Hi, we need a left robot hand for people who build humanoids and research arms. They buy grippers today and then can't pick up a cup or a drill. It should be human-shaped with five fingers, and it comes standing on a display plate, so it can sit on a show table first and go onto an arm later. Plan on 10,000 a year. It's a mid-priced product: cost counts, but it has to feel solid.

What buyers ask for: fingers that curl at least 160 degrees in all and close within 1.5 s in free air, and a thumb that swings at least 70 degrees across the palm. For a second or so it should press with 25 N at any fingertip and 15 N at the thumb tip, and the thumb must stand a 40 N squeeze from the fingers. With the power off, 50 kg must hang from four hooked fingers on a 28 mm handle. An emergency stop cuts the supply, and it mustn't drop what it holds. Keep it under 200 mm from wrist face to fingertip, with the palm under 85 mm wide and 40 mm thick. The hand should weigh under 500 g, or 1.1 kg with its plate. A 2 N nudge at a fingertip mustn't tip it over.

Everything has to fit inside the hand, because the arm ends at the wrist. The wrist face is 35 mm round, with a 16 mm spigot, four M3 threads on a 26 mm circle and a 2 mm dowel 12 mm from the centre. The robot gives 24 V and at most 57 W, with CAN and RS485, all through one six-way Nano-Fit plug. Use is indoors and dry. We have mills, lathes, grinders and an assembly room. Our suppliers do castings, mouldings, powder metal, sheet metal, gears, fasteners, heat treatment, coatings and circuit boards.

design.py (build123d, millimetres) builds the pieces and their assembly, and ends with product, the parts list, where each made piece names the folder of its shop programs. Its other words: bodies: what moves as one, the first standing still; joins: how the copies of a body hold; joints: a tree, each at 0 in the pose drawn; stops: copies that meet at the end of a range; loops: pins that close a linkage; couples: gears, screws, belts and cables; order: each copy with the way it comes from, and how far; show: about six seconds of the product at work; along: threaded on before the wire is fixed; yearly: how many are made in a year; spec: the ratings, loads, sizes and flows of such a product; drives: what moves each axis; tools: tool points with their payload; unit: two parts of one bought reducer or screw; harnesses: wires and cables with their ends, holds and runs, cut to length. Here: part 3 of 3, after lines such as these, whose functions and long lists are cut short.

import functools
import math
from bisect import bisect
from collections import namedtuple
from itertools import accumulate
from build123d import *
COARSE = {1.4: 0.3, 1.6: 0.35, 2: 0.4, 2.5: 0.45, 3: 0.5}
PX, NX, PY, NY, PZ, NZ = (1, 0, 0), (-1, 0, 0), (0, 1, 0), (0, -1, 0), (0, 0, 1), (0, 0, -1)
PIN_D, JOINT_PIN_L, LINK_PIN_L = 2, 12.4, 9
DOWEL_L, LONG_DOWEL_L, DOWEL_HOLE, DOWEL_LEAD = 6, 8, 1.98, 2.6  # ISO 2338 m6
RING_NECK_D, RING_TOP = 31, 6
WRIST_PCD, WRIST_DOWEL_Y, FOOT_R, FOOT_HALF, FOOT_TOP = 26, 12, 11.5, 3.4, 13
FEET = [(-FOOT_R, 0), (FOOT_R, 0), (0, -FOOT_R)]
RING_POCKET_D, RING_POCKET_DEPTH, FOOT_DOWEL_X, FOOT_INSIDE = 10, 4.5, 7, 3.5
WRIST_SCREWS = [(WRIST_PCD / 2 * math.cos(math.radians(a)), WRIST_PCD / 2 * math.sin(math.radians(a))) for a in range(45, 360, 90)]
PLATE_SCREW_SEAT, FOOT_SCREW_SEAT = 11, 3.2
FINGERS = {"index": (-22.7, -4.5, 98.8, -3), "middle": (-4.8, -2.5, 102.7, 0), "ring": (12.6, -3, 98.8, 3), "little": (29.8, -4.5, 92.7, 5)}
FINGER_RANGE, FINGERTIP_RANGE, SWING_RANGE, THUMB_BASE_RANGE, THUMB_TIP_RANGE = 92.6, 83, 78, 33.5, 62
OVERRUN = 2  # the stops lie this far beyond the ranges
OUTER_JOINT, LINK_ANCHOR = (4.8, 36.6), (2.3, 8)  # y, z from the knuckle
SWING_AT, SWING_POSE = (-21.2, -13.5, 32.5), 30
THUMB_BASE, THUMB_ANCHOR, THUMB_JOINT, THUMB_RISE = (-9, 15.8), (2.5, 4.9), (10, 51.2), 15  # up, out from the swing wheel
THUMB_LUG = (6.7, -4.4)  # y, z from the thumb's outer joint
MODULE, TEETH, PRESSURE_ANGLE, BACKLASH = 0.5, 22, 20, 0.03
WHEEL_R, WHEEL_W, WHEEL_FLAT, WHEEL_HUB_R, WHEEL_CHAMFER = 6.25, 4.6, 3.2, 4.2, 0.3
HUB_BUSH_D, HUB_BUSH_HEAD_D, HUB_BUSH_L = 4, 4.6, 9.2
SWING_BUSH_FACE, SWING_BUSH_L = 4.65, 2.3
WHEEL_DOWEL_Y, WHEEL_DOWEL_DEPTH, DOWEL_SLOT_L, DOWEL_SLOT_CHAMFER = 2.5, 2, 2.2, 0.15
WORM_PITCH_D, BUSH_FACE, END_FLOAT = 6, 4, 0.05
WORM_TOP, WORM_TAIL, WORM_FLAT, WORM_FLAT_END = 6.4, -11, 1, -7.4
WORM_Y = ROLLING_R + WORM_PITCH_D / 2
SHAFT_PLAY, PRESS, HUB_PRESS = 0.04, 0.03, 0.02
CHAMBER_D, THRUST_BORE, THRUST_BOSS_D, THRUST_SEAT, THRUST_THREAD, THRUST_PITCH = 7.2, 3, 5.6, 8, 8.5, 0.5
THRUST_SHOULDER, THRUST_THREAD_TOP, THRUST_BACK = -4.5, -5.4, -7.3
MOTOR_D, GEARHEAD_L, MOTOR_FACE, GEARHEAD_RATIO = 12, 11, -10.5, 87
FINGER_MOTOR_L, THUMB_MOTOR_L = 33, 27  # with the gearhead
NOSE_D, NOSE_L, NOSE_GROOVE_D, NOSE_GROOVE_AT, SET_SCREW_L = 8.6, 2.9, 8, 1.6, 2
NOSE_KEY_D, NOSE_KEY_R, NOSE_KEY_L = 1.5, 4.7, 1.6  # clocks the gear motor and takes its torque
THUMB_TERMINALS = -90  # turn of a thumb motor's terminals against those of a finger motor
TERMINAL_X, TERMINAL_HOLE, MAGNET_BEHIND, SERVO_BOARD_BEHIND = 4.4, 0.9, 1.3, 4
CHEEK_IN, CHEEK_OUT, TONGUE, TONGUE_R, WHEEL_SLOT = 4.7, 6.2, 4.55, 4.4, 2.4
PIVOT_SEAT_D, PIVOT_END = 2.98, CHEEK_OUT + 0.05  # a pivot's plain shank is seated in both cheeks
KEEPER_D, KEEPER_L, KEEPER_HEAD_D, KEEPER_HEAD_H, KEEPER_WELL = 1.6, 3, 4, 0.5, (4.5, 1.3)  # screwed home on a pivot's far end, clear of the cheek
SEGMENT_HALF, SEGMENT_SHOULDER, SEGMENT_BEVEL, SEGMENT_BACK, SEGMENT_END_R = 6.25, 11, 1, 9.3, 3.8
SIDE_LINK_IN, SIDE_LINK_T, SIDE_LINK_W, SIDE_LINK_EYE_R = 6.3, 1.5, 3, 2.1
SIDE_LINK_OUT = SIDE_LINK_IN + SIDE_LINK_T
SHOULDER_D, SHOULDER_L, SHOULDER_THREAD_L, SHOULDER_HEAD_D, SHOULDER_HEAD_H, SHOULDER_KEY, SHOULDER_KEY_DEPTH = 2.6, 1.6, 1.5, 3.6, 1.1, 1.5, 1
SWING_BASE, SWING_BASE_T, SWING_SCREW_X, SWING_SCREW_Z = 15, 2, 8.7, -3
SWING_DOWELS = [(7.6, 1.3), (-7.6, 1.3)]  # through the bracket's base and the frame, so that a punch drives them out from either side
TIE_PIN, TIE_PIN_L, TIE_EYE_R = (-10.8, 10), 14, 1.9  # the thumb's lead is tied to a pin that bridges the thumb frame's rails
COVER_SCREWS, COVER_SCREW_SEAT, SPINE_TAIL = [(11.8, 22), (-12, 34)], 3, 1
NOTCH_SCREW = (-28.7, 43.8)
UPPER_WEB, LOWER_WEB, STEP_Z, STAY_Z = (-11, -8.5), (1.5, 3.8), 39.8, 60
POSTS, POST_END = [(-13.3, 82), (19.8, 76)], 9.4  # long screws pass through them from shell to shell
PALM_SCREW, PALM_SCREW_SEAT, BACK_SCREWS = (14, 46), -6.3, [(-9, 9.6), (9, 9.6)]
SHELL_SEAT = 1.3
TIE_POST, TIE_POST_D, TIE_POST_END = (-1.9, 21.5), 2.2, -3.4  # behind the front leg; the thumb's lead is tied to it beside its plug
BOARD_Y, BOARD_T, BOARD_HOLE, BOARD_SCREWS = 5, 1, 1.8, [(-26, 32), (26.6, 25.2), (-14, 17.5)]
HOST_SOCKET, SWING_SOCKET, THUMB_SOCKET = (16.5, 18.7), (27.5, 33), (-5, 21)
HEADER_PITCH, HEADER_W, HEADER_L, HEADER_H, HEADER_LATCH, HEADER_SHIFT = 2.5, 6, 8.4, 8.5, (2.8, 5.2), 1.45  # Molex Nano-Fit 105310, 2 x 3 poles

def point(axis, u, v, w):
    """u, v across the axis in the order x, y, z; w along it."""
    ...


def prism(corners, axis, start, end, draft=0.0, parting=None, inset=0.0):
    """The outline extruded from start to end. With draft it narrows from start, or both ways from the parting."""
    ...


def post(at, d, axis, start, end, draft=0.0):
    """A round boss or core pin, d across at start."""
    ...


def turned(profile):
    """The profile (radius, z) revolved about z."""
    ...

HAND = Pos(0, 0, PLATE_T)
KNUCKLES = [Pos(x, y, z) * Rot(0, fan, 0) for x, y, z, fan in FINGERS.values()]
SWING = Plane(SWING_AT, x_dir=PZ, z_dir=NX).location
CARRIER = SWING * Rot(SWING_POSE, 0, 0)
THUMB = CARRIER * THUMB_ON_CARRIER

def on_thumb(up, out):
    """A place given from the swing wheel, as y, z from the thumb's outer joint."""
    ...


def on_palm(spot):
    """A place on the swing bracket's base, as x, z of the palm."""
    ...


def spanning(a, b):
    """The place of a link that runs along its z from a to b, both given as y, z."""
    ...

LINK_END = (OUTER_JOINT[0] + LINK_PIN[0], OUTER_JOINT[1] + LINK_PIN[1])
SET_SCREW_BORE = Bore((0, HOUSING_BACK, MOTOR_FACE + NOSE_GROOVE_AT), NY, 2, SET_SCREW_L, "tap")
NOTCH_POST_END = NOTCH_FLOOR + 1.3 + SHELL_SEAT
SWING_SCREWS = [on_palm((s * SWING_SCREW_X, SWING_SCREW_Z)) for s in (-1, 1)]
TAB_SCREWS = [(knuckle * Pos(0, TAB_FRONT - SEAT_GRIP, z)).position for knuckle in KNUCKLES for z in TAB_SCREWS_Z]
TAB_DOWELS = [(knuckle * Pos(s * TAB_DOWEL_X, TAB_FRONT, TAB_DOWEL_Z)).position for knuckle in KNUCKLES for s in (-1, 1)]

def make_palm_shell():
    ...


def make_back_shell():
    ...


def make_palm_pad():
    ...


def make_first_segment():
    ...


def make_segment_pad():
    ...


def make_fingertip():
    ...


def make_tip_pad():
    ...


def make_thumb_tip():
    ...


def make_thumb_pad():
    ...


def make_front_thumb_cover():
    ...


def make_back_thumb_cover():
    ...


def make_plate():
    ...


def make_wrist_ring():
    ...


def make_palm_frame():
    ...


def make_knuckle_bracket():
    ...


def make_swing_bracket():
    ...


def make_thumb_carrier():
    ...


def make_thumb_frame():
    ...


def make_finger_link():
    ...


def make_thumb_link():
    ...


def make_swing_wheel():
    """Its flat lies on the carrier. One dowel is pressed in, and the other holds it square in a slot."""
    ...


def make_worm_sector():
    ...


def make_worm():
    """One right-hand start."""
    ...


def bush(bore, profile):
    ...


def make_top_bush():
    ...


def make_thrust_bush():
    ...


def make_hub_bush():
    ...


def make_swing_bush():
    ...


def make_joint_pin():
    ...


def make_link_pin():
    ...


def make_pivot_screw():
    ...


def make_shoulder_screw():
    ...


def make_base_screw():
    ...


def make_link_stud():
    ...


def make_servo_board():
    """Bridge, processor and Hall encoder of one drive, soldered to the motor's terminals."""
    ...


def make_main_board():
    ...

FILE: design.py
def gear_motor(length, terminals=0):
    """Case of the coreless motor and its planetary head, with the mounting face at z = 0."""
    r, end, nose, groove = MOTOR_D / 2, -length, (NOSE_D - SHAFT_PLAY) / 2, NOSE_GROOVE_D / 2
    with BuildPart() as case:
        with BuildSketch(Plane.XZ):
            Polygon((0.53, end), (r - 0.3, end), (r, end + 0.3), (r, -GEARHEAD_L - 0.2), (r - 0.2, -GEARHEAD_L), (r, -GEARHEAD_L + 0.2), (r, -0.3), (r - 0.3, 0), (nose, 0),
                    (nose, NOSE_GROOVE_AT - 1.05), (groove, NOSE_GROOVE_AT - 0.77), (groove, NOSE_GROOVE_AT + 0.77), (nose, NOSE_GROOVE_AT + 1.05), (nose, NOSE_L - 0.1), (nose - 0.1, NOSE_L),
                    (2.53, NOSE_L), (2.53, -8), (0.53, -8), (0.53, -GEARHEAD_L - 1.5), (4.7, -GEARHEAD_L - 1.5), (4.7, end + 2.5), (0.53, end + 2.5), align=None)
        revolve(axis=Axis.Z)
        add(post((0, -NOSE_KEY_R), NOSE_KEY_D, "z", 0, NOSE_KEY_L))
        add([Rot(0, 0, terminals) * post((x, 0), TERMINAL_HOLE - 0.1, "z", end, end - SERVO_BOARD_BEHIND - 0.4) for x in (-TERMINAL_X, TERMINAL_X)])
    return case.part


def gear_motor_output():
    with BuildPart() as output:
        add(post((0, 0), 5, "z", -7.95, NOSE_L))
        with BuildSketch(Plane.XY.offset(WORM_TAIL - MOTOR_FACE - 0.3)):
            Circle(THRUST_BORE / 2)
            with Locations((WORM_FLAT + 1.02, 0)):
                Rectangle(2, 4, mode=Mode.SUBTRACT)
        extrude(amount=5, mode=Mode.SUBTRACT)
    return output.part


def gear_motor_rotor(length):
    with BuildPart() as rotor:
        add(post((0, 0), 1, "z", -length - MAGNET_BEHIND, -8.5))
        add(post((0, 0), 9, "z", 2.55 - length, -GEARHEAD_L - 1.55))
    return rotor.part


def make_encoder_magnet():
    return bush(1.03, [(2, 0), (2, 1)])


def make_host_socket():
    """Header for the host's plug, with the hood that the plug latches into."""
    with BuildPart() as socket:
        with BuildSketch():
            Rectangle(HEADER_W, HEADER_L)
            with Locations((-(HEADER_W + HEADER_LATCH[0]) / 2, 0)) as hood:
                Rectangle(*HEADER_LATCH)
        extrude(amount=HEADER_H)
        with BuildSketch(Plane.XY.offset(HEADER_H)):
            with GridLocations(HEADER_PITCH, HEADER_PITCH, 2, 3):
                Rectangle(2, 2)
                Rectangle(0.8, 0.4, mode=Mode.SUBTRACT)
            with hood:
                Rectangle(HEADER_LATCH[0] - 1.2, HEADER_LATCH[1] - 1.2)
        extrude(amount=2 - HEADER_H, mode=Mode.SUBTRACT)
    return socket.part


def pan_screw(d, length, head_d, head_h):
    with BuildPart() as screw:
        add(turned([(0, -length), (0.38 * d, -length), (d / 2, 0.12 * d - length), (d / 2, 0), (head_d / 2, 0), (head_d / 2, head_h, 0.5 * head_h), (0, head_h)]))
        with BuildSketch(Plane.XY.offset(head_h)):
            Rectangle(0.52 * head_d, 0.13 * head_d)
            Rectangle(0.13 * head_d, 0.52 * head_d)
        extrude(amount=-0.6 * head_h, mode=Mode.SUBTRACT)
    return screw.part


def cap_screw(profile, key, key_depth):
    """A screw with a hexagon socket in its top."""
    with BuildPart() as screw:
        add(turned(profile))
        with BuildSketch(Plane.XY.offset(profile[-1][1])):
            RegularPolygon(key / 2, 6, major_radius=False)
        extrude(amount=-key_depth, mode=Mode.SUBTRACT)
    return screw.part


def make_keeper_screw():
    """A wafer head, whose cross recess reaches into the shank."""
    r, head = KEEPER_D / 2, KEEPER_HEAD_D / 2
    with BuildPart() as screw:
        add(turned([(0, -KEEPER_L), (r - 0.2, -KEEPER_L), (r, 0.2 - KEEPER_L), (r, 0), (head, 0), (head, KEEPER_HEAD_H, 0.2), (0, KEEPER_HEAD_H)]))
        for axis in "xy":
            add(prism([(-0.9, KEEPER_HEAD_H), (-0.25, -0.4), (0.25, -0.4), (0.9, KEEPER_HEAD_H)], axis, -0.2, 0.2), mode=Mode.SUBTRACT)
    return screw.part


def make_wrist_screw():
    return cap_screw([(0, -8), (1.15, -8), (1.5, -7.65), (1.5, 0), (2.75, 0), (2.75, 2.7), (2.5, 3), (0, 3)], 2.5, 1.65)


def make_bracket_screw():
    return cap_screw([(0, -8), (0.95, -8), (1.25, -7.7), (1.25, 0), (2.35, 0), (2.35, 0.4), (1.2, 1.4, 0.8), (0, 1.4)], 1.5, 0.9)


def make_set_screw():
    return cap_screw([(0, -SET_SCREW_L), (0.75, -SET_SCREW_L), (1, 0.25 - SET_SCREW_L), (1, 0), (0, 0)], 0.9, 0.8)


def dowel(length):
    with BuildPart() as pin:
        Cylinder(PIN_D / 2, length, align=(Align.CENTER, Align.CENTER, Align.MIN))
        chamfer(pin.edges().filter_by(GeomType.CIRCLE), 0.2)
    return pin.part


def facing(at, way):
    """The place of a screw or pin whose z points that way."""
    return Plane(at, z_dir=way).location


def where(place, x=0, y=0, z=0):
    """A point of a place on the hand, in the product's frame."""
    return [round(v, 4) for v in (HAND * place * Pos(x, y, z)).position]


def toward(place, x, y, z):
    return [round(v, 6) for v in (place * Pos(x, y, z)).position - place.position]


PALM = Location()
DRIVES = [*KNUCKLES, THUMB, SWING]

DRIVE_NAMES = [*FINGERS, "thumb tip", "thumb swing"]
WORMS = [drive * Pos(0, WORM_Y, 0) * Rot(0, 0, 90 - TEETH * pose) for drive, pose in zip(DRIVES, (0, 0, 0, 0, 0, SWING_POSE))]
PIVOTS = [drive * facing((-s * PIVOT_END, 0, 0), (s, 0, 0)) for drive, s in zip(DRIVES, (1, 1, 1, 1, -1, 1))]
MOTORS = [drive * Pos(0, WORM_Y, MOTOR_FACE) for drive in DRIVES]
MOTOR_ENDS = [*(place * Pos(0, 0, -FINGER_MOTOR_L) for place in MOTORS[:4]), *(place * Pos(0, 0, -THUMB_MOTOR_L) * Rot(0, 0, THUMB_TERMINALS) for place in MOTORS[4:])]

if __name__ == "__main__":
    bracket, segment, segment_pad, fingertip, tip_pad, link = make_knuckle_bracket(), make_first_segment(), make_segment_pad(), make_fingertip(), make_tip_pad(), make_finger_link()
    sector, worm, top_bush, thrust_bush, pivot = make_worm_sector(), make_worm(), make_top_bush(), make_thrust_bush(), make_pivot_screw()
    finger_motor, finger_output, finger_rotor = gear_motor(FINGER_MOTOR_L), gear_motor_output(), gear_motor_rotor(FINGER_MOTOR_L)
    thumb_motor, thumb_output, thumb_rotor = gear_motor(THUMB_MOTOR_L, THUMB_TERMINALS), gear_motor_output(), gear_motor_rotor(THUMB_MOTOR_L)
    magnet, servo_board, keeper = make_encoder_magnet(), make_servo_board(), make_keeper_screw()
    side_link, shoulder_screw, base_screw, stud, swing_bush = make_thumb_link(), make_shoulder_screw(), make_base_screw(), make_link_stud(), make_swing_bush()
    short_dowel, set_screw, long_screw = dowel(DOWEL_L), make_set_screw(), pan_screw(2, 25, 3.8, 1.66)
    joint_pin, link_pin, hub_bush, wrist_screw = make_joint_pin(), make_link_pin(), make_hub_bush(), make_wrist_screw()
    bracket_screw, swing_screw, shell_screw, cover_screw = make_bracket_screw(), pan_screw(2, 5, 4, 1.6), pan_screw(1.6, 4, 3.2, 1.3), pan_screw(1.4, 8, 2.7, 1.16)
    assembly = Compound(children=[
        make_plate(),  # Display plate-1
        HAND * make_wrist_ring(),  # Wrist ring-1
        HAND * make_palm_frame(),  # Palm frame-1
        HAND * make_palm_shell(),  # Palm shell-1
        HAND * make_back_shell(),  # Back shell-1
        HAND * make_palm_pad(),  # Palm pad-1
        HAND * Pos(0, BOARD_Y, 0) * Rot(-90, 0, 0) * make_main_board(),  # Main board-1
        HAND * Pos(HOST_SOCKET[0] + HEADER_SHIFT, BOARD_Y + BOARD_T, HOST_SOCKET[1]) * Rot(-90, 0, 0) * make_host_socket(),  # Host socket-1
        *[HAND * knuckle * bracket for knuckle in KNUCKLES],  # Knuckle bracket
        *[HAND * knuckle * segment for knuckle in KNUCKLES],  # First segment
        *[HAND * knuckle * segment_pad for knuckle in KNUCKLES],  # Segment pad
        *[HAND * knuckle * Pos(0, *OUTER_JOINT) * fingertip for knuckle in KNUCKLES],  # Fingertip
        *[HAND * knuckle * Pos(0, *OUTER_JOINT) * tip_pad for knuckle in KNUCKLES],  # Tip pad
        *[HAND * knuckle * spanning(LINK_ANCHOR, LINK_END) * link for knuckle in KNUCKLES],  # Finger link
        *[HAND * knuckle * facing((half - JOINT_PIN_L, *at), PX) * joint_pin for half, at in ((SEGMENT_HALF, OUTER_JOINT), (CHEEK_OUT, LINK_ANCHOR)) for knuckle in KNUCKLES],  # Joint pin
        *[HAND * knuckle * facing((-LINK_PIN_L / 2, *LINK_END), PX) * link_pin for knuckle in KNUCKLES],  # Link pin
        HAND * Pos(0, WRIST_DOWEL_Y, -LONG_DOWEL_L / 2) * dowel(LONG_DOWEL_L),  # Wrist dowel-1
        *[HAND * facing(spot + Vector(PY) * DOWEL_L / 2, NY) * short_dowel for spot in TAB_DOWELS],  # Dowel
        *[HAND * Pos(s * FOOT_DOWEL_X, 0, RING_TOP - DOWEL_L / 2) * short_dowel for s in (-1, 1)],  # Dowel
        *[HAND * facing((x, LOWER_WEB[1], z), NY) * short_dowel for x, z in map(on_palm, SWING_DOWELS)],  # Dowel
        *[HAND * CARRIER * Pos(0, s * WHEEL_DOWEL_Y, WHEEL_FLAT - WHEEL_DOWEL_DEPTH) * short_dowel for s in (-1, 1)],  # Dowel
        HAND * SWING * make_swing_bracket(),  # Swing bracket-1
        *[HAND * SWING * facing((s * SWING_BUSH_FACE, 0, 0), (-s, 0, 0)) * swing_bush for s in (-1, 1)],  # Swing bush
        HAND * CARRIER * make_thumb_carrier(),  # Thumb carrier-1
        HAND * CARRIER * make_swing_wheel(),  # Swing wheel-1
        HAND * CARRIER * make_front_thumb_cover(),  # Front thumb cover-1
        HAND * CARRIER * make_back_thumb_cover(),  # Back thumb cover-1
        HAND * THUMB * make_thumb_frame(),  # Thumb frame-1
        HAND * THUMB * facing((TIE_PIN_L / 2, *on_thumb(*TIE_PIN)), NX) * dowel(TIE_PIN_L),  # Tie pin-1
        HAND * THUMB * make_thumb_tip(),  # Thumb tip-1
        HAND * THUMB * make_thumb_pad(),  # Thumb pad-1
        *[HAND * THUMB * Pos(x, 0, 0) * spanning(on_thumb(*THUMB_ANCHOR), THUMB_LUG) * side_link for x in (-SIDE_LINK_OUT, SIDE_LINK_IN)],  # Thumb link
        *[HAND * CARRIER * facing((THUMB_ANCHOR[0], s * (SIDE_LINK_OUT + 0.1), THUMB_ANCHOR[1]), (0, s, 0)) * stud for s in (-1, 1)],  # Link stud
        *[HAND * THUMB * facing((s * SIDE_LINK_OUT, *on_thumb(*THUMB_BASE)), (s, 0, 0)) * base_screw for s in (-1, 1)],  # Base screw
        *[HAND * THUMB * facing((s * SIDE_LINK_OUT, *THUMB_LUG), (s, 0, 0)) * shoulder_screw for s in (-1, 1)],  # Shoulder screw
        *[HAND * drive * sector for drive in DRIVES[:5]],  # Worm sector
        *[HAND * drive * facing((HUB_BUSH_L / 2, 0, 0), NX) * hub_bush for drive in DRIVES[:5]],  # Hub bush
        *[HAND * place * pivot for place in PIVOTS],  # Pivot screw
        *[HAND * place * Rot(180, 0, 0) * keeper for place in PIVOTS],  # Keeper screw
        *[HAND * place * worm for place in WORMS],  # Worm
        *[HAND * place * Pos(0, 0, BUSH_FACE) * top_bush for place in WORMS],  # Top bush
        *[HAND * place * Pos(0, 0, THRUST_BACK) * thrust_bush for place in WORMS],  # Thrust bush
        *[HAND * place * Pos(0, 0, MOTOR_FACE) * finger_output for place in WORMS[:4]],  # Finger gear motor output
        *[HAND * place * finger_motor for place in MOTORS[:4]],  # Finger gear motor
        *[HAND * place * finger_rotor for place in MOTORS[:4]],  # Finger gear motor rotor
        *[HAND * place * Pos(0, 0, MOTOR_FACE) * thumb_output for place in WORMS[4:]],  # Thumb gear motor output
        *[HAND * place * thumb_motor for place in MOTORS[4:]],  # Thumb gear motor
        *[HAND * place * thumb_rotor for place in MOTORS[4:]],  # Thumb gear motor rotor
        *[HAND * place * Pos(0, 0, -MAGNET_BEHIND) * magnet for place in MOTOR_ENDS],  # Encoder magnet
        *[HAND * place * Pos(0, 0, -SERVO_BOARD_BEHIND) * servo_board for place in MOTOR_ENDS[:4]],  # Servo board
        *[HAND * place * Pos(0, 0, -SERVO_BOARD_BEHIND) * servo_board for place in MOTOR_ENDS[4:]],  # Thumb servo board
        *[HAND * drive * facing(SET_SCREW_BORE.at, PY) * set_screw for drive in DRIVES],  # Set screw
        *[HAND * facing(spot, NY) * bracket_screw for spot in TAB_SCREWS],  # Bracket screw
        *[HAND * facing((x, LOWER_WEB[0] - SWING_BASE_T, z), NY) * swing_screw for x, z in SWING_SCREWS],  # Swing screw
        *[HAND * facing((x, BOARD_Y + BOARD_T, z), PY) * shell_screw for x, z in BOARD_SCREWS],  # Small screw
        HAND * facing((NOTCH_SCREW[0], NOTCH_POST_END - SHELL_SEAT, NOTCH_SCREW[1]), NY) * shell_screw,  # Small screw-4
        *[HAND * facing((x, POST_END + SHELL_SEAT, z), PY) * shell_screw for x, z in BACK_SCREWS],  # Small screw
        *[HAND * CARRIER * facing((x, -COVER_SCREW_SEAT, z), NY) * cover_screw for x, z in COVER_SCREWS],  # Cover screw
        HAND * facing(point("y", *PALM_SCREW, PALM_SCREW_SEAT), PY) * cover_screw,  # Cover screw-3
        *[HAND * facing((x, POST_END + SHELL_SEAT, z), PY) * long_screw for x, z in POSTS],  # Shell screw
        *[HAND * facing((x, y, FOOT_SCREW_SEAT), NZ) * wrist_screw for x, y in FEET],  # Wrist screw
        *[facing((x, y, PLATE_SCREW_SEAT), NZ) * wrist_screw for x, y in WRIST_SCREWS],  # Wrist screw
    ])


def made(name, material, finish):
    return {name: {"folder": name.lower().replace(" ", "_"), "material": material, "finish": finish}}


def copies(name, first, last):
    return [f"{name}-{k}" for k in range(first, last + 1)]


def hinge(name, on, moves, place, at=(0, 0, 0), axis=PX, **more):
    return {"name": name, "type": "hinge", "on": on, "moves": moves, "at": where(place, *at), "axis": toward(place, *axis), **more}


def put(names, place=None, way=None, travel=20):
    step = {"put": [names] if isinstance(names, str) else names}
    return {**step, "from": toward(place, *way), "travel": travel} if way else step


def put_along(names, place, *moves):
    return {**put(names), "path": [toward(place, *move) for move in moves]}


def motor(n, part=""):
    """The name of drive n's gear motor, or of its output or rotor."""
    return f"{'Finger' if n <= 4 else 'Thumb'} gear motor {part}".strip() + f"-{(n - 1) % 4 + 1}"


def servo(n):
    return f"{'Servo' if n <= 4 else 'Thumb servo'} board-{(n - 1) % 4 + 1}"


def bought_motor(name, unit, case_grams, rotor_grams):
    return {name: {"bought": unit, "finish": "blackened steel", "grams": case_grams},
            f"{name} output": {"bought": unit, "finish": "steel", "grams": 1.5},
            f"{name} rotor": {"bought": unit, "finish": "copper", "grams": rotor_grams}}


def drive_steps(n, housing):
    """Bushes, worm, gear motor, magnet and servo board go into a housing."""
    place = DRIVES[n - 1]
    return [put(housing), put(f"Top bush-{n}", place, NZ, 60), put(f"Worm-{n}", place, NZ, 60), put(f"Thrust bush-{n}", place, NZ, 50),
            put([motor(n), motor(n, "output"), motor(n, "rotor")], place, NZ, 45), put(f"Set screw-{n}", place, PY), put(f"Encoder magnet-{n}", place, NZ), put(servo(n), place, NZ)]


def finger_steps(n, name):
    place = KNUCKLES[n - 1]
    tip = [put(f"Fingertip-{n}"), put(f"Tip pad-{n}", place, NY), put(f"Finger link-{n}", place, NY), put(f"Link pin-{n}", place, PX)]
    finger = [put(f"First segment-{n}"), put(f"Segment pad-{n}", place, NY), {"group": f"{name} tip", "steps": tip}, put(f"@{name} tip", place, PZ, 45), put(f"Joint pin-{n}", place, PX), put(f"Worm sector-{n}", place, NZ),
              put(f"Hub bush-{n}", place, PX)]
    module = [*drive_steps(n, f"Knuckle bracket-{n}"), put(copies("Dowel", 2 * n - 1, 2 * n), place, NY), {"group": f"{name} finger", "steps": finger}, put_along(f"@{name} finger", place, (0, -1.5, 0), (0, 0, 25)),
              put(f"Pivot screw-{n}", place, PX), put(f"Keeper screw-{n}", place, NX), put(f"Joint pin-{n + 4}", place, PX)]
    return [{"group": f"{name} module", "steps": module}, put(f"@{name} module", PALM, PY, 40), put(copies("Bracket screw", 2 * n - 1, 2 * n), PALM, NY)]


def servo_lead(n, *runs, holds=None):
    """Three wires from a servo board to its socket on the main board."""
    ends = {"main": {"board": "Main board-1", "ref": f"J{n}", "keyed": "cut to length, so that it reaches only its own socket"}, "servo": {"board": servo(n), "ref": "J1", "out": toward(MOTORS[n - 1], *NZ)}}
    wire, peak = ("AWG28 PTFE", 0.75) if n <= 4 else ("AWG30 silicone", 0.5)  # a JST SH contact grips insulation of 0.4 to 0.8 mm
    cores = ((f"V{n}>+15V", "red", peak), ("GND", "black", peak), (f"BUS{n}>BUS", "white", 0.01))
    wires = [[net, f"main.{pin}", f"servo.{pin}", f"{wire} {'black' if n == 5 else colour}", amps] for pin, (net, colour, amps) in enumerate(cores, 1)]
    return {"name": f"{DRIVE_NAMES[n - 1].capitalize()} lead", "after": "Small screw-1", "ends": ends, "holds": holds or {}, "runs": list(runs), "wires": wires}


BLUE, DEEP_BLUE, BLUE_PAINT, WHITE, BLACK = "#34507f plastic", "#1e3866 plastic", "#1e3866 paint", "#eeeeee rubber", "#2a2a2c paint"
TOUGH_PLASTIC = "PA6-GF30"
GEAR_BRONZE = "spinodal bronze CuNi15Sn8"  # age-hardened, yields at about 750 MPa
FINGER_MOTOR = "coreless planetary gear motor 12 x 33, 15 V, 8.7 ohm, 23900 rpm, 87:1, 0.41 N m at 1.1 A, stall 1.7 A, keyed pilot, hollow D output, rear shaft"
THUMB_MOTOR = "coreless planetary gear motor 12 x 27, 15 V, 13 ohm, 23900 rpm, 87:1, 0.28 N m at 0.73 A, stall 1.15 A, keyed pilot, hollow D output, rear shaft"
FINGER_TOOL, THUMB_TOOL = (0, -5, 68), (0, -4, 42)
HOOK_LEVER, HOOK_ON_TIP = 36, (0, -6.6, 55)
NUMBERED = list(enumerate(FINGERS, 1))
HOUSINGS = [*copies("Knuckle bracket", 1, 4), "Thumb frame-1", "Swing bracket-1"]
WHEELS = [*copies("Worm sector", 1, 5), "Swing wheel-1"]
FOOT_DOWELS, BASE_DOWELS, WHEEL_DOWELS = (copies("Dowel", n, n + 1) for n in (9, 11, 13))
DRIVE_BODIES = ["palm"] * 4 + ["thumb", "palm"]

product = {
    "name": "Five-finger worm-driven robot hand, left, on its display plate",
    "yearly": 10000,
    "pieces": {
        **made("Display plate", "aluminium 6061-T6", "aluminium"),
        **made("Wrist ring", "aluminium 6061-T6", "#2a2a2c anodised aluminium"),
        **made("Palm frame", "aluminium A380", BLACK),
        **made("Knuckle bracket", "aluminium AlSi10MnMg-T6", BLACK),
        **made("Swing bracket", "alloy steel 42CrMo4", "blackened steel"),
        **made("Palm shell", "PC-ABS", BLUE),
        **made("Back shell", "PC-ABS", BLUE),
        **made("Front thumb cover", "PC-ABS", BLUE),
        **made("Back thumb cover", "PC-ABS", BLUE),
        **made("First segment", "aluminium A380", BLUE_PAINT),
        **made("Fingertip", TOUGH_PLASTIC, DEEP_BLUE),
        **made("Thumb tip", "aluminium A380", BLUE_PAINT),
        **made("Palm pad", "silicone", WHITE),
        **made("Segment pad", "silicone", WHITE),
        **made("Tip pad", "silicone", WHITE),
        **made("Thumb pad", "silicone", WHITE),
        **made("Thumb carrier", "alloy steel 42CrMo4", "blackened steel"),
        **made("Thumb frame", "alloy steel 42CrMo4", "blackened steel"),
        **made("Finger link", "alloy steel 42CrMo4", "blackened steel"),
        **made("Thumb link", "steel C45", "blackened steel"),
        **made("Worm", "stainless steel 420", "polished stainless steel"),
        **made("Worm sector", GEAR_BRONZE, "brass"),
        **made("Swing wheel", GEAR_BRONZE, "brass"),
        **made("Top bush", "phosphor bronze", "bronze"),
        **made("Thrust bush", "phosphor bronze", "bronze"),
        **made("Hub bush", "phosphor bronze", "bronze"),
        **made("Swing bush", "phosphor bronze", "bronze"),
        **made("Pivot screw", "stainless steel 420", "stainless steel"),
        **made("Joint pin", "stainless steel 420", "stainless steel"),
        **made("Link pin", "stainless steel 420", "stainless steel"),
        **made("Shoulder screw", "bolt steel 23MnB4", "blackened steel"),
        **made("Base screw", "stainless steel 420", "stainless steel"),
        **made("Link stud", "stainless steel 304", "stainless steel"),
        **made("Main board", "FR4", "green"),
        **made("Servo board", "FR4", "green"),
        **made("Thumb servo board", "FR4", "green"),
        **bought_motor("Finger gear motor", FINGER_MOTOR, 15.3, 1.4),
        **bought_motor("Thumb gear motor", THUMB_MOTOR, 12.5, 1),
        "Encoder magnet": {"bought": "ring magnet 4 x 1 x 1, plastic-bonded, magnetised across", "finish": "dark grey plastic", "grams": 0.1},
        "Host socket": {"bought": "Molex Nano-Fit 105310 power and data socket, 2 x 3 poles, 250 V 6 A", "finish": "black plastic", "grams": 0.6},
        "Wrist dowel": {"bought": "ISO2338 2x8"},
        "Tie pin": {"bought": "ISO2338 2x14"},
        "Dowel": {"bought": "ISO2338 2x6"},
        "Set screw": {"bought": "ISO4026 M2x2", "finish": "blackened steel"},
        "Bracket screw": {"bought": "ISO7380 M2.5x8", "finish": "blackened steel"},  # class 10.9
        "Swing screw": {"bought": "ISO7045 M2x5", "finish": "blackened steel"},
        "Keeper screw": {"bought": "wafer head screw M1.6x3, head 4 x 0.5, cross recess", "material": "stainless steel 304", "finish": "stainless steel", "grams": 0.09,
                         "threads": [{"male": True, "d": KEEPER_D, "pitch": COARSE[KEEPER_D], "from": [0, 0, 0], "to": [0, 0, -KEEPER_L]}]},
        "Small screw": {"bought": "ISO7045 M1.6x4"},
        "Cover screw": {"bought": "TAPPING 1.4x8", "finish": "blackened steel"},
        "Shell screw": {"bought": "TAPPING 2x25", "finish": "blackened steel"},
        "Wrist screw": {"bought": "ISO4762 M3x8"},
    },
    "bodies": {
        "palm": ["Display plate-1"],
        **{name: [f"First segment-{n}", f"Segment pad-{n}", f"Worm sector-{n}", f"Hub bush-{n}", f"Joint pin-{n}"] for n, name in NUMBERED},
        **{f"{name} tip": [f"Fingertip-{n}", f"Tip pad-{n}"] for n, name in NUMBERED},
        **{f"{name} link": [f"Finger link-{n}", f"Link pin-{n}"] for n, name in NUMBERED},
        "carrier": ["Thumb carrier-1", "Swing wheel-1", "Pivot screw-6", "Keeper screw-6", "Link stud-1", "Link stud-2", "Dowel-13", "Dowel-14"],
        "thumb": ["Thumb frame-1", "Front thumb cover-1", "Back thumb cover-1", "Cover screw-1", "Cover screw-2", "Base screw-1", "Base screw-2", "Pivot screw-5", "Keeper screw-5",
                  "Top bush-5", "Thrust bush-5", "Set screw-5", "Tie pin-1", motor(5), servo(5)],
        "thumb tip": ["Thumb tip-1", "Thumb pad-1", "Worm sector-5", "Hub bush-5"],
        "front link": ["Thumb link-1", "Shoulder screw-1"],
        "back link": ["Thumb link-2", "Shoulder screw-2"],
        **{f"{name} worm": [f"Worm-{n}", motor(n, "output")] for n, name in enumerate(DRIVE_NAMES, 1)},
        **{f"{name} rotor": [motor(n, "rotor"), f"Encoder magnet-{n}"] for n, name in enumerate(DRIVE_NAMES, 1)},
    },
    # All pads are bonded over their whole backs, by moulding them onto their primed carriers.
    # Keeper, base, shoulder, set, bracket, swing and wrist screws and the thrust bushes are set with threadlocker
    # Worms, wheels, bushes and pins go together with a synthetic PTFE gear grease, NLGI 2, which also fills each worm's chamber.
    "joins": [
        ["Palm pad-1", "Palm shell-1", "overmould"], ["Thumb pad-1", "Thumb tip-1", "overmould"], ["Tie pin-1", "Thumb frame-1", "press"], ["Host socket-1", "Main board-1", "solder"],
        *([pin, "Wrist ring-1", "press"] for pin in ("Wrist dowel-1", *FOOT_DOWELS)),
        *([pin, "Swing bracket-1", "press"] for pin in (*BASE_DOWELS, *copies("Swing bush", 1, 2))),
        *([pin, "Thumb carrier-1", "press"] for pin in WHEEL_DOWELS), [WHEEL_DOWELS[0], "Swing wheel-1", "press"],
        *([f"Dowel-{n}", f"Knuckle bracket-{(n + 1) // 2}", "press"] for n in range(1, 9)),
        *([f"Pivot screw-{n}", fork, "press"] for n, fork in enumerate([*HOUSINGS[:5], "Thumb carrier-1"], 1)),
        *([f"Link stud-{n}", "Thumb carrier-1", "press"] for n in (1, 2)),
        *([f"Hub bush-{n}", piece, "press"] for n, limb in enumerate([*copies("First segment", 1, 4), "Thumb tip-1"], 1) for piece in (limb, f"Worm sector-{n}")),
        *(join for n, _ in NUMBERED for join in ([f"Segment pad-{n}", f"First segment-{n}", "overmould"], [f"Tip pad-{n}", f"Fingertip-{n}", "overmould"], [f"Joint pin-{n}", f"First segment-{n}", "press"],
                                                 [f"Joint pin-{n + 4}", f"Knuckle bracket-{n}", "press"], [f"Link pin-{n}", f"Finger link-{n}", "press"])),
        *(join for n, housing in enumerate(HOUSINGS, 1) for join in ([f"Top bush-{n}", housing, "press"], [f"Encoder magnet-{n}", motor(n, "rotor"), "glue"], [servo(n), motor(n), "solder"])),
    ],
    "joints": [
        *(hinge(name, "palm", name, knuckle, range=[0, FINGER_RANGE]) for name, knuckle in zip(FINGERS, KNUCKLES)),
        *(hinge(f"{name} tip", name, f"{name} tip", knuckle, (0, *OUTER_JOINT), range=[0, FINGERTIP_RANGE]) for name, knuckle in zip(FINGERS, KNUCKLES)),
        *(hinge(f"{name} link", "palm", f"{name} link", knuckle, (0, *LINK_ANCHOR)) for name, knuckle in zip(FINGERS, KNUCKLES)),
        hinge("thumb swing", "palm", "carrier", CARRIER, range=[0, SWING_RANGE]),
        hinge("thumb base", "carrier", "thumb", THUMB, (0, *on_thumb(*THUMB_BASE)), range=[0, THUMB_BASE_RANGE]),
        hinge("thumb tip", "thumb", "thumb tip", THUMB, range=[0, THUMB_TIP_RANGE]),
        *(hinge(name, "carrier", name, THUMB, (s * (SIDE_LINK_IN + SIDE_LINK_T / 2), *on_thumb(*THUMB_ANCHOR))) for name, s in (("front link", -1), ("back link", 1))),
        *(hinge(f"{name} worm", body, f"{name} worm", place, axis=PZ) for name, body, place in zip(DRIVE_NAMES, DRIVE_BODIES, WORMS)),
        *(hinge(f"{name} rotor", body, f"{name} rotor", place, (0, 0, -(GEARHEAD_L + THUMB_MOTOR_L) / 2), PZ) for name, body, place in zip(DRIVE_NAMES, DRIVE_BODIES, MOTORS)),
    ],
    "loops": [
        *({"between": [f"{name} link", f"{name} tip"], "at": where(knuckle, 0, *LINK_END), "axis": toward(knuckle, *PX)} for name, knuckle in zip(FINGERS, KNUCKLES)),
        *({"between": [name, "thumb tip"], "at": where(THUMB, s * (SIDE_LINK_OUT + SHOULDER_L / 2), *THUMB_LUG), "axis": toward(THUMB, *PX)} for name, s in (("front link", -1), ("back link", 1))),
    ],
    "couples": [
        *({"follows": f"{name} worm", "drive": name, "ratio": -TEETH, "between": [f"Worm-{n}", WHEELS[n - 1]]} for n, name in enumerate(DRIVE_NAMES, 1)),
        *({"follows": f"{name} rotor", "drive": f"{name} worm", "ratio": GEARHEAD_RATIO, "between": [motor(n, "rotor"), motor(n, "output")], "unit": True} for n, name in enumerate(DRIVE_NAMES, 1)),
    ],
    # Metal meets metal just beyond the ranges; zero is found against the open stops, at the rated current.
    "stops": [
        *({"joint": name, "at": -OVERRUN, "between": [f"First segment-{n}", f"Joint pin-{n + 4}"]} for n, name in NUMBERED),
        *({"joint": name, "at": FINGER_RANGE + OVERRUN, "between": [f"First segment-{n}", f"Knuckle bracket-{n}"]} for n, name in NUMBERED),
        *({"joint": "thumb tip", "at": at, "between": ["Thumb tip-1", "Thumb frame-1"]} for at in (-OVERRUN, THUMB_TIP_RANGE + OVERRUN)),
        *({"joint": "thumb swing", "at": at, "between": ["Thumb carrier-1", "Swing bracket-1"]} for at in (-OVERRUN, SWING_RANGE + OVERRUN)),
    ],
    # Greased, at a friction of 0.1 in mesh, thrust faces and journals, a worm stage passes 0.30 and locks itself. 23900 rpm / 1914 gives 75 degrees a second.
    # The peaks are those of the bridges' current limits, at 64 % of stall. Fingers: 0.41 N m x 22 x 0.30 = 2.7 N m. Thumb: 0.28 N m likewise gives 1.8 N m.
    # The rated torques take 0.36 A and 0.26 A, which is about 1 W in a winding.
    # Two teeth of a wheel always bear, on a sector along 6.5 to 8 mm of line: at most 610 MPa on the flanks at the rated torque, and 1100 MPa for the second that a peak lasts.
    # Backlash and end float leave about 1.2 degrees at each wheel, so a pose repeats when it is approached from one side under the same load.
    "drives": [{"joint": name, "by": [motor(n), motor(n, "rotor")], "rated": 0.85 if n <= 4 else 0.6, "peak": 2.7 if n <= 4 else 1.8, "speed": 75} for n, name in enumerate(DRIVE_NAMES, 1)],
    "tools": [*({"on": f"Fingertip-{n}", "at": where(KNUCKLES[n - 1], *FINGER_TOOL), "payload_kg": 2.5} for n, _ in NUMBERED), {"on": "Thumb tip-1", "at": where(THUMB, *THUMB_TOOL), "payload_kg": 1.5}],
    # Rails: VIN 24 to 48 V, 2.36 A at most, from the host socket (J7) at the back of the wrist, through a 3 A fuse; the host's emergency stop cuts it.
    # +15V, 5 A, from the main board's step-down converter; each board makes its own +3V3 from that. A clamp takes the braking energy and holds the rail under 22.5 V; all on it bears 24 V or more.
    # J1 to J4 feed the servo boards of index, middle, ring and little. A divider limits each bridge to the rated 0.36 A; lifted for a peak, it passes 1.1 A, which draws 0.75 A from the rail at standstill.
    # J5 and J6 feed those of thumb tip and thumb swing, which limit to 0.26 A, or to 0.73 A and then draw 0.5 A.
    # The main processor grants the peaks, a second at a time, and holds the sum to 3.4 A; a watchdog on each servo board ends a peak that overstays. A worm keeps its grip without current.
    # While the thumb is swung off its open stop it also holds the fingers' summed force to 40 N, counting what locked fingers still hold: four at their rated current, or one at its peak.
    # A resettable fuse before each socket (holding 0.75 A for a finger, 0.5 A for the thumb) guards the lead, and stays cold through rated work and peaks.
    # Each servo board reads its own magnet; the main processor keeps a copy of the count, and gives it back after a reset. There are no brakes, fans or buttons.
    "harnesses": [
        *(servo_lead(n, ["servo", length, "main"]) for n, length in enumerate((11, 15, 11, 11), 1)),
        servo_lead(5, ["servo", 6.5, "thumb tie"], ["palm tie", 5.6, "main"],
                   {"via": ["thumb tie", 36, where(CARRIER, -10, -4, 6), where(CARRIER, -10.5, -1, -1), where(PALM, -11.8, -10, 20.6), "palm tie"], "cover": "sleeve"},
                   holds={"thumb tie": {"tie": "Tie pin-1", "at": where(CARRIER, TIE_PIN[0] + 2.1, 0.3, TIE_PIN[1]), "along": toward(CARRIER, *NY)},
                          "palm tie": {"tie": "Palm frame-1", "at": where(PALM, TIE_POST[0] - 2.2, TIE_POST_END - 2.4, THUMB_SOCKET[1]), "along": NY}}),
        servo_lead(6, ["servo", 17, where(PALM, 25, -8, 33), "main"]),
    ],
    # The pads come out of the mould on their carriers, and each worm is turned until its flat finds the gear motor's output
    "order": [
        put("Palm frame-1"),
        {"group": "wrist", "steps": [put("Wrist ring-1"), put("Wrist dowel-1", PALM, NZ), put(FOOT_DOWELS, PALM, PZ)]}, put("@wrist", PALM, NZ), put(copies("Wrist screw", 1, 3), PALM, NZ),
        {"group": "swing drive", "steps": [*drive_steps(6, "Swing bracket-1"), put("Swing bush-1", SWING, NX), put("Swing bush-2", SWING, PX)]},
        put_along("@swing drive", PALM, (0, 0, -2.5), (-25, 0, 0), (0, -25, 0)),
        put(BASE_DOWELS, PALM, PY), put(copies("Swing screw", 1, 2), PALM, NY, 30),
        {"group": "thumb", "steps": [
            *drive_steps(5, "Thumb frame-1"), put("Tie pin-1", THUMB, PX),
            {"group": "thumb end", "steps": [put("Thumb tip-1"), put("Thumb pad-1", THUMB, PZ, 45), put("Worm sector-5", THUMB, NZ), put("Hub bush-5", THUMB, PX)]},
            put("@thumb end", THUMB, NY, 30), put("Pivot screw-5", THUMB, NX), put("Keeper screw-5", THUMB, PX),
            {"group": "carrier", "steps": [put("Thumb carrier-1"), put("Swing wheel-1", CARRIER, NZ), put(WHEEL_DOWELS, CARRIER, PZ)]},
            put("@carrier", CARRIER, NZ), put("Base screw-1", CARRIER, NY), put("Base screw-2", CARRIER, PY),
            put("Thumb link-1", THUMB, NY, 30), put("Thumb link-2", THUMB, NY, 30), put("Link stud-1", CARRIER, NY), put("Link stud-2", CARRIER, PY),
            put("Shoulder screw-1", CARRIER, NY), put("Shoulder screw-2", CARRIER, PY)]},
        put("@thumb", PALM, NY, 40), put("Pivot screw-6", PALM, PZ), put("Keeper screw-6", PALM, NZ, 10),
        *(step for n, name in NUMBERED for step in finger_steps(n, name)),
        {"group": "board", "steps": [put("Main board-1"), put("Host socket-1", PALM, PY)]}, put("@board", PALM, PY), put(copies("Small screw", 1, 3), PALM, PY),
        {"group": "palm cover", "steps": [put("Palm shell-1"), put("Palm pad-1", PALM, NY)]}, put("@palm cover", PALM, NY, 80), put("Small screw-4", PALM, NY), put("Cover screw-3", PALM, PY, 30),
        put("Back shell-1", PALM, PY, 30), put(copies("Small screw", 5, 6), PALM, PY), put(copies("Shell screw", 1, 2), PALM, PY, 40),
        put("Back thumb cover-1", CARRIER, PY, 30), put("Front thumb cover-1", CARRIER, NY, 30), put(copies("Cover screw", 1, 2), CARRIER, NY),
        put("Display plate-1", PALM, NZ), put(copies("Wrist screw", 4, 7), PALM, NZ, 25),
    ],
    "show": [
        {"move": {"little": 90, "ring": 70, "middle": 50, "index": 30}, "seconds": 1.2},
        {"move": {"ring": 90, "middle": 90, "index": 90, "thumb tip": 45}, "seconds": 0.8},
        {"move": {"little": 10, "ring": 10, "middle": 10, "index": 10, "thumb tip": 0, "thumb swing": 20}, "seconds": 1.1},
        {"move": {"index": 53, "thumb tip": 38, "thumb swing": 56}, "seconds": 0.8},
        {"move": {"index": 20, "middle": 25, "thumb tip": 20, "thumb swing": 68}, "seconds": 0.5},
        {"move": {"index": 5, "middle": 55, "ring": 30, "little": 25, "thumb tip": 38, "thumb swing": 77}, "seconds": 0.6},
        {"move": {"index": 0, "middle": 0, "ring": 0, "little": 0, "thumb tip": 0, "thumb swing": 0}, "seconds": 1.1},
    ],
    # The 50 kg asked for hang at rest on four hooked fingers, each driven home on a 28 mm handle at 65 degrees: 101 N on a segment and 56 N on its tip.
    # With what the link feeds back, that is 4.5 N m on each self-locked wheel, as of 125 N at 36 mm: 330 MPa in the tooth roots, bending and shear together.
    "spec": {"grams": 865, "volts": 24, "watts": 57,
             "loads": [*({"on": f"First segment-{n}", "newtons": 125, "way": PZ, "at": where(KNUCKLES[n - 1], 0, -HOOK_LEVER, 0)} for n, _ in NUMBERED),
                       {"on": "Fingertip-3", "newtons": 56, "way": PY, "at": where(KNUCKLES[2], *HOOK_ON_TIP)},
                       {"on": "Fingertip-2", "newtons": 25, "way": PY, "at": where(KNUCKLES[1], *FINGER_TOOL)},
                       {"on": "Thumb tip-1", "newtons": 40, "way": toward(THUMB, *PY), "at": where(THUMB, *THUMB_TOOL)}]},
}
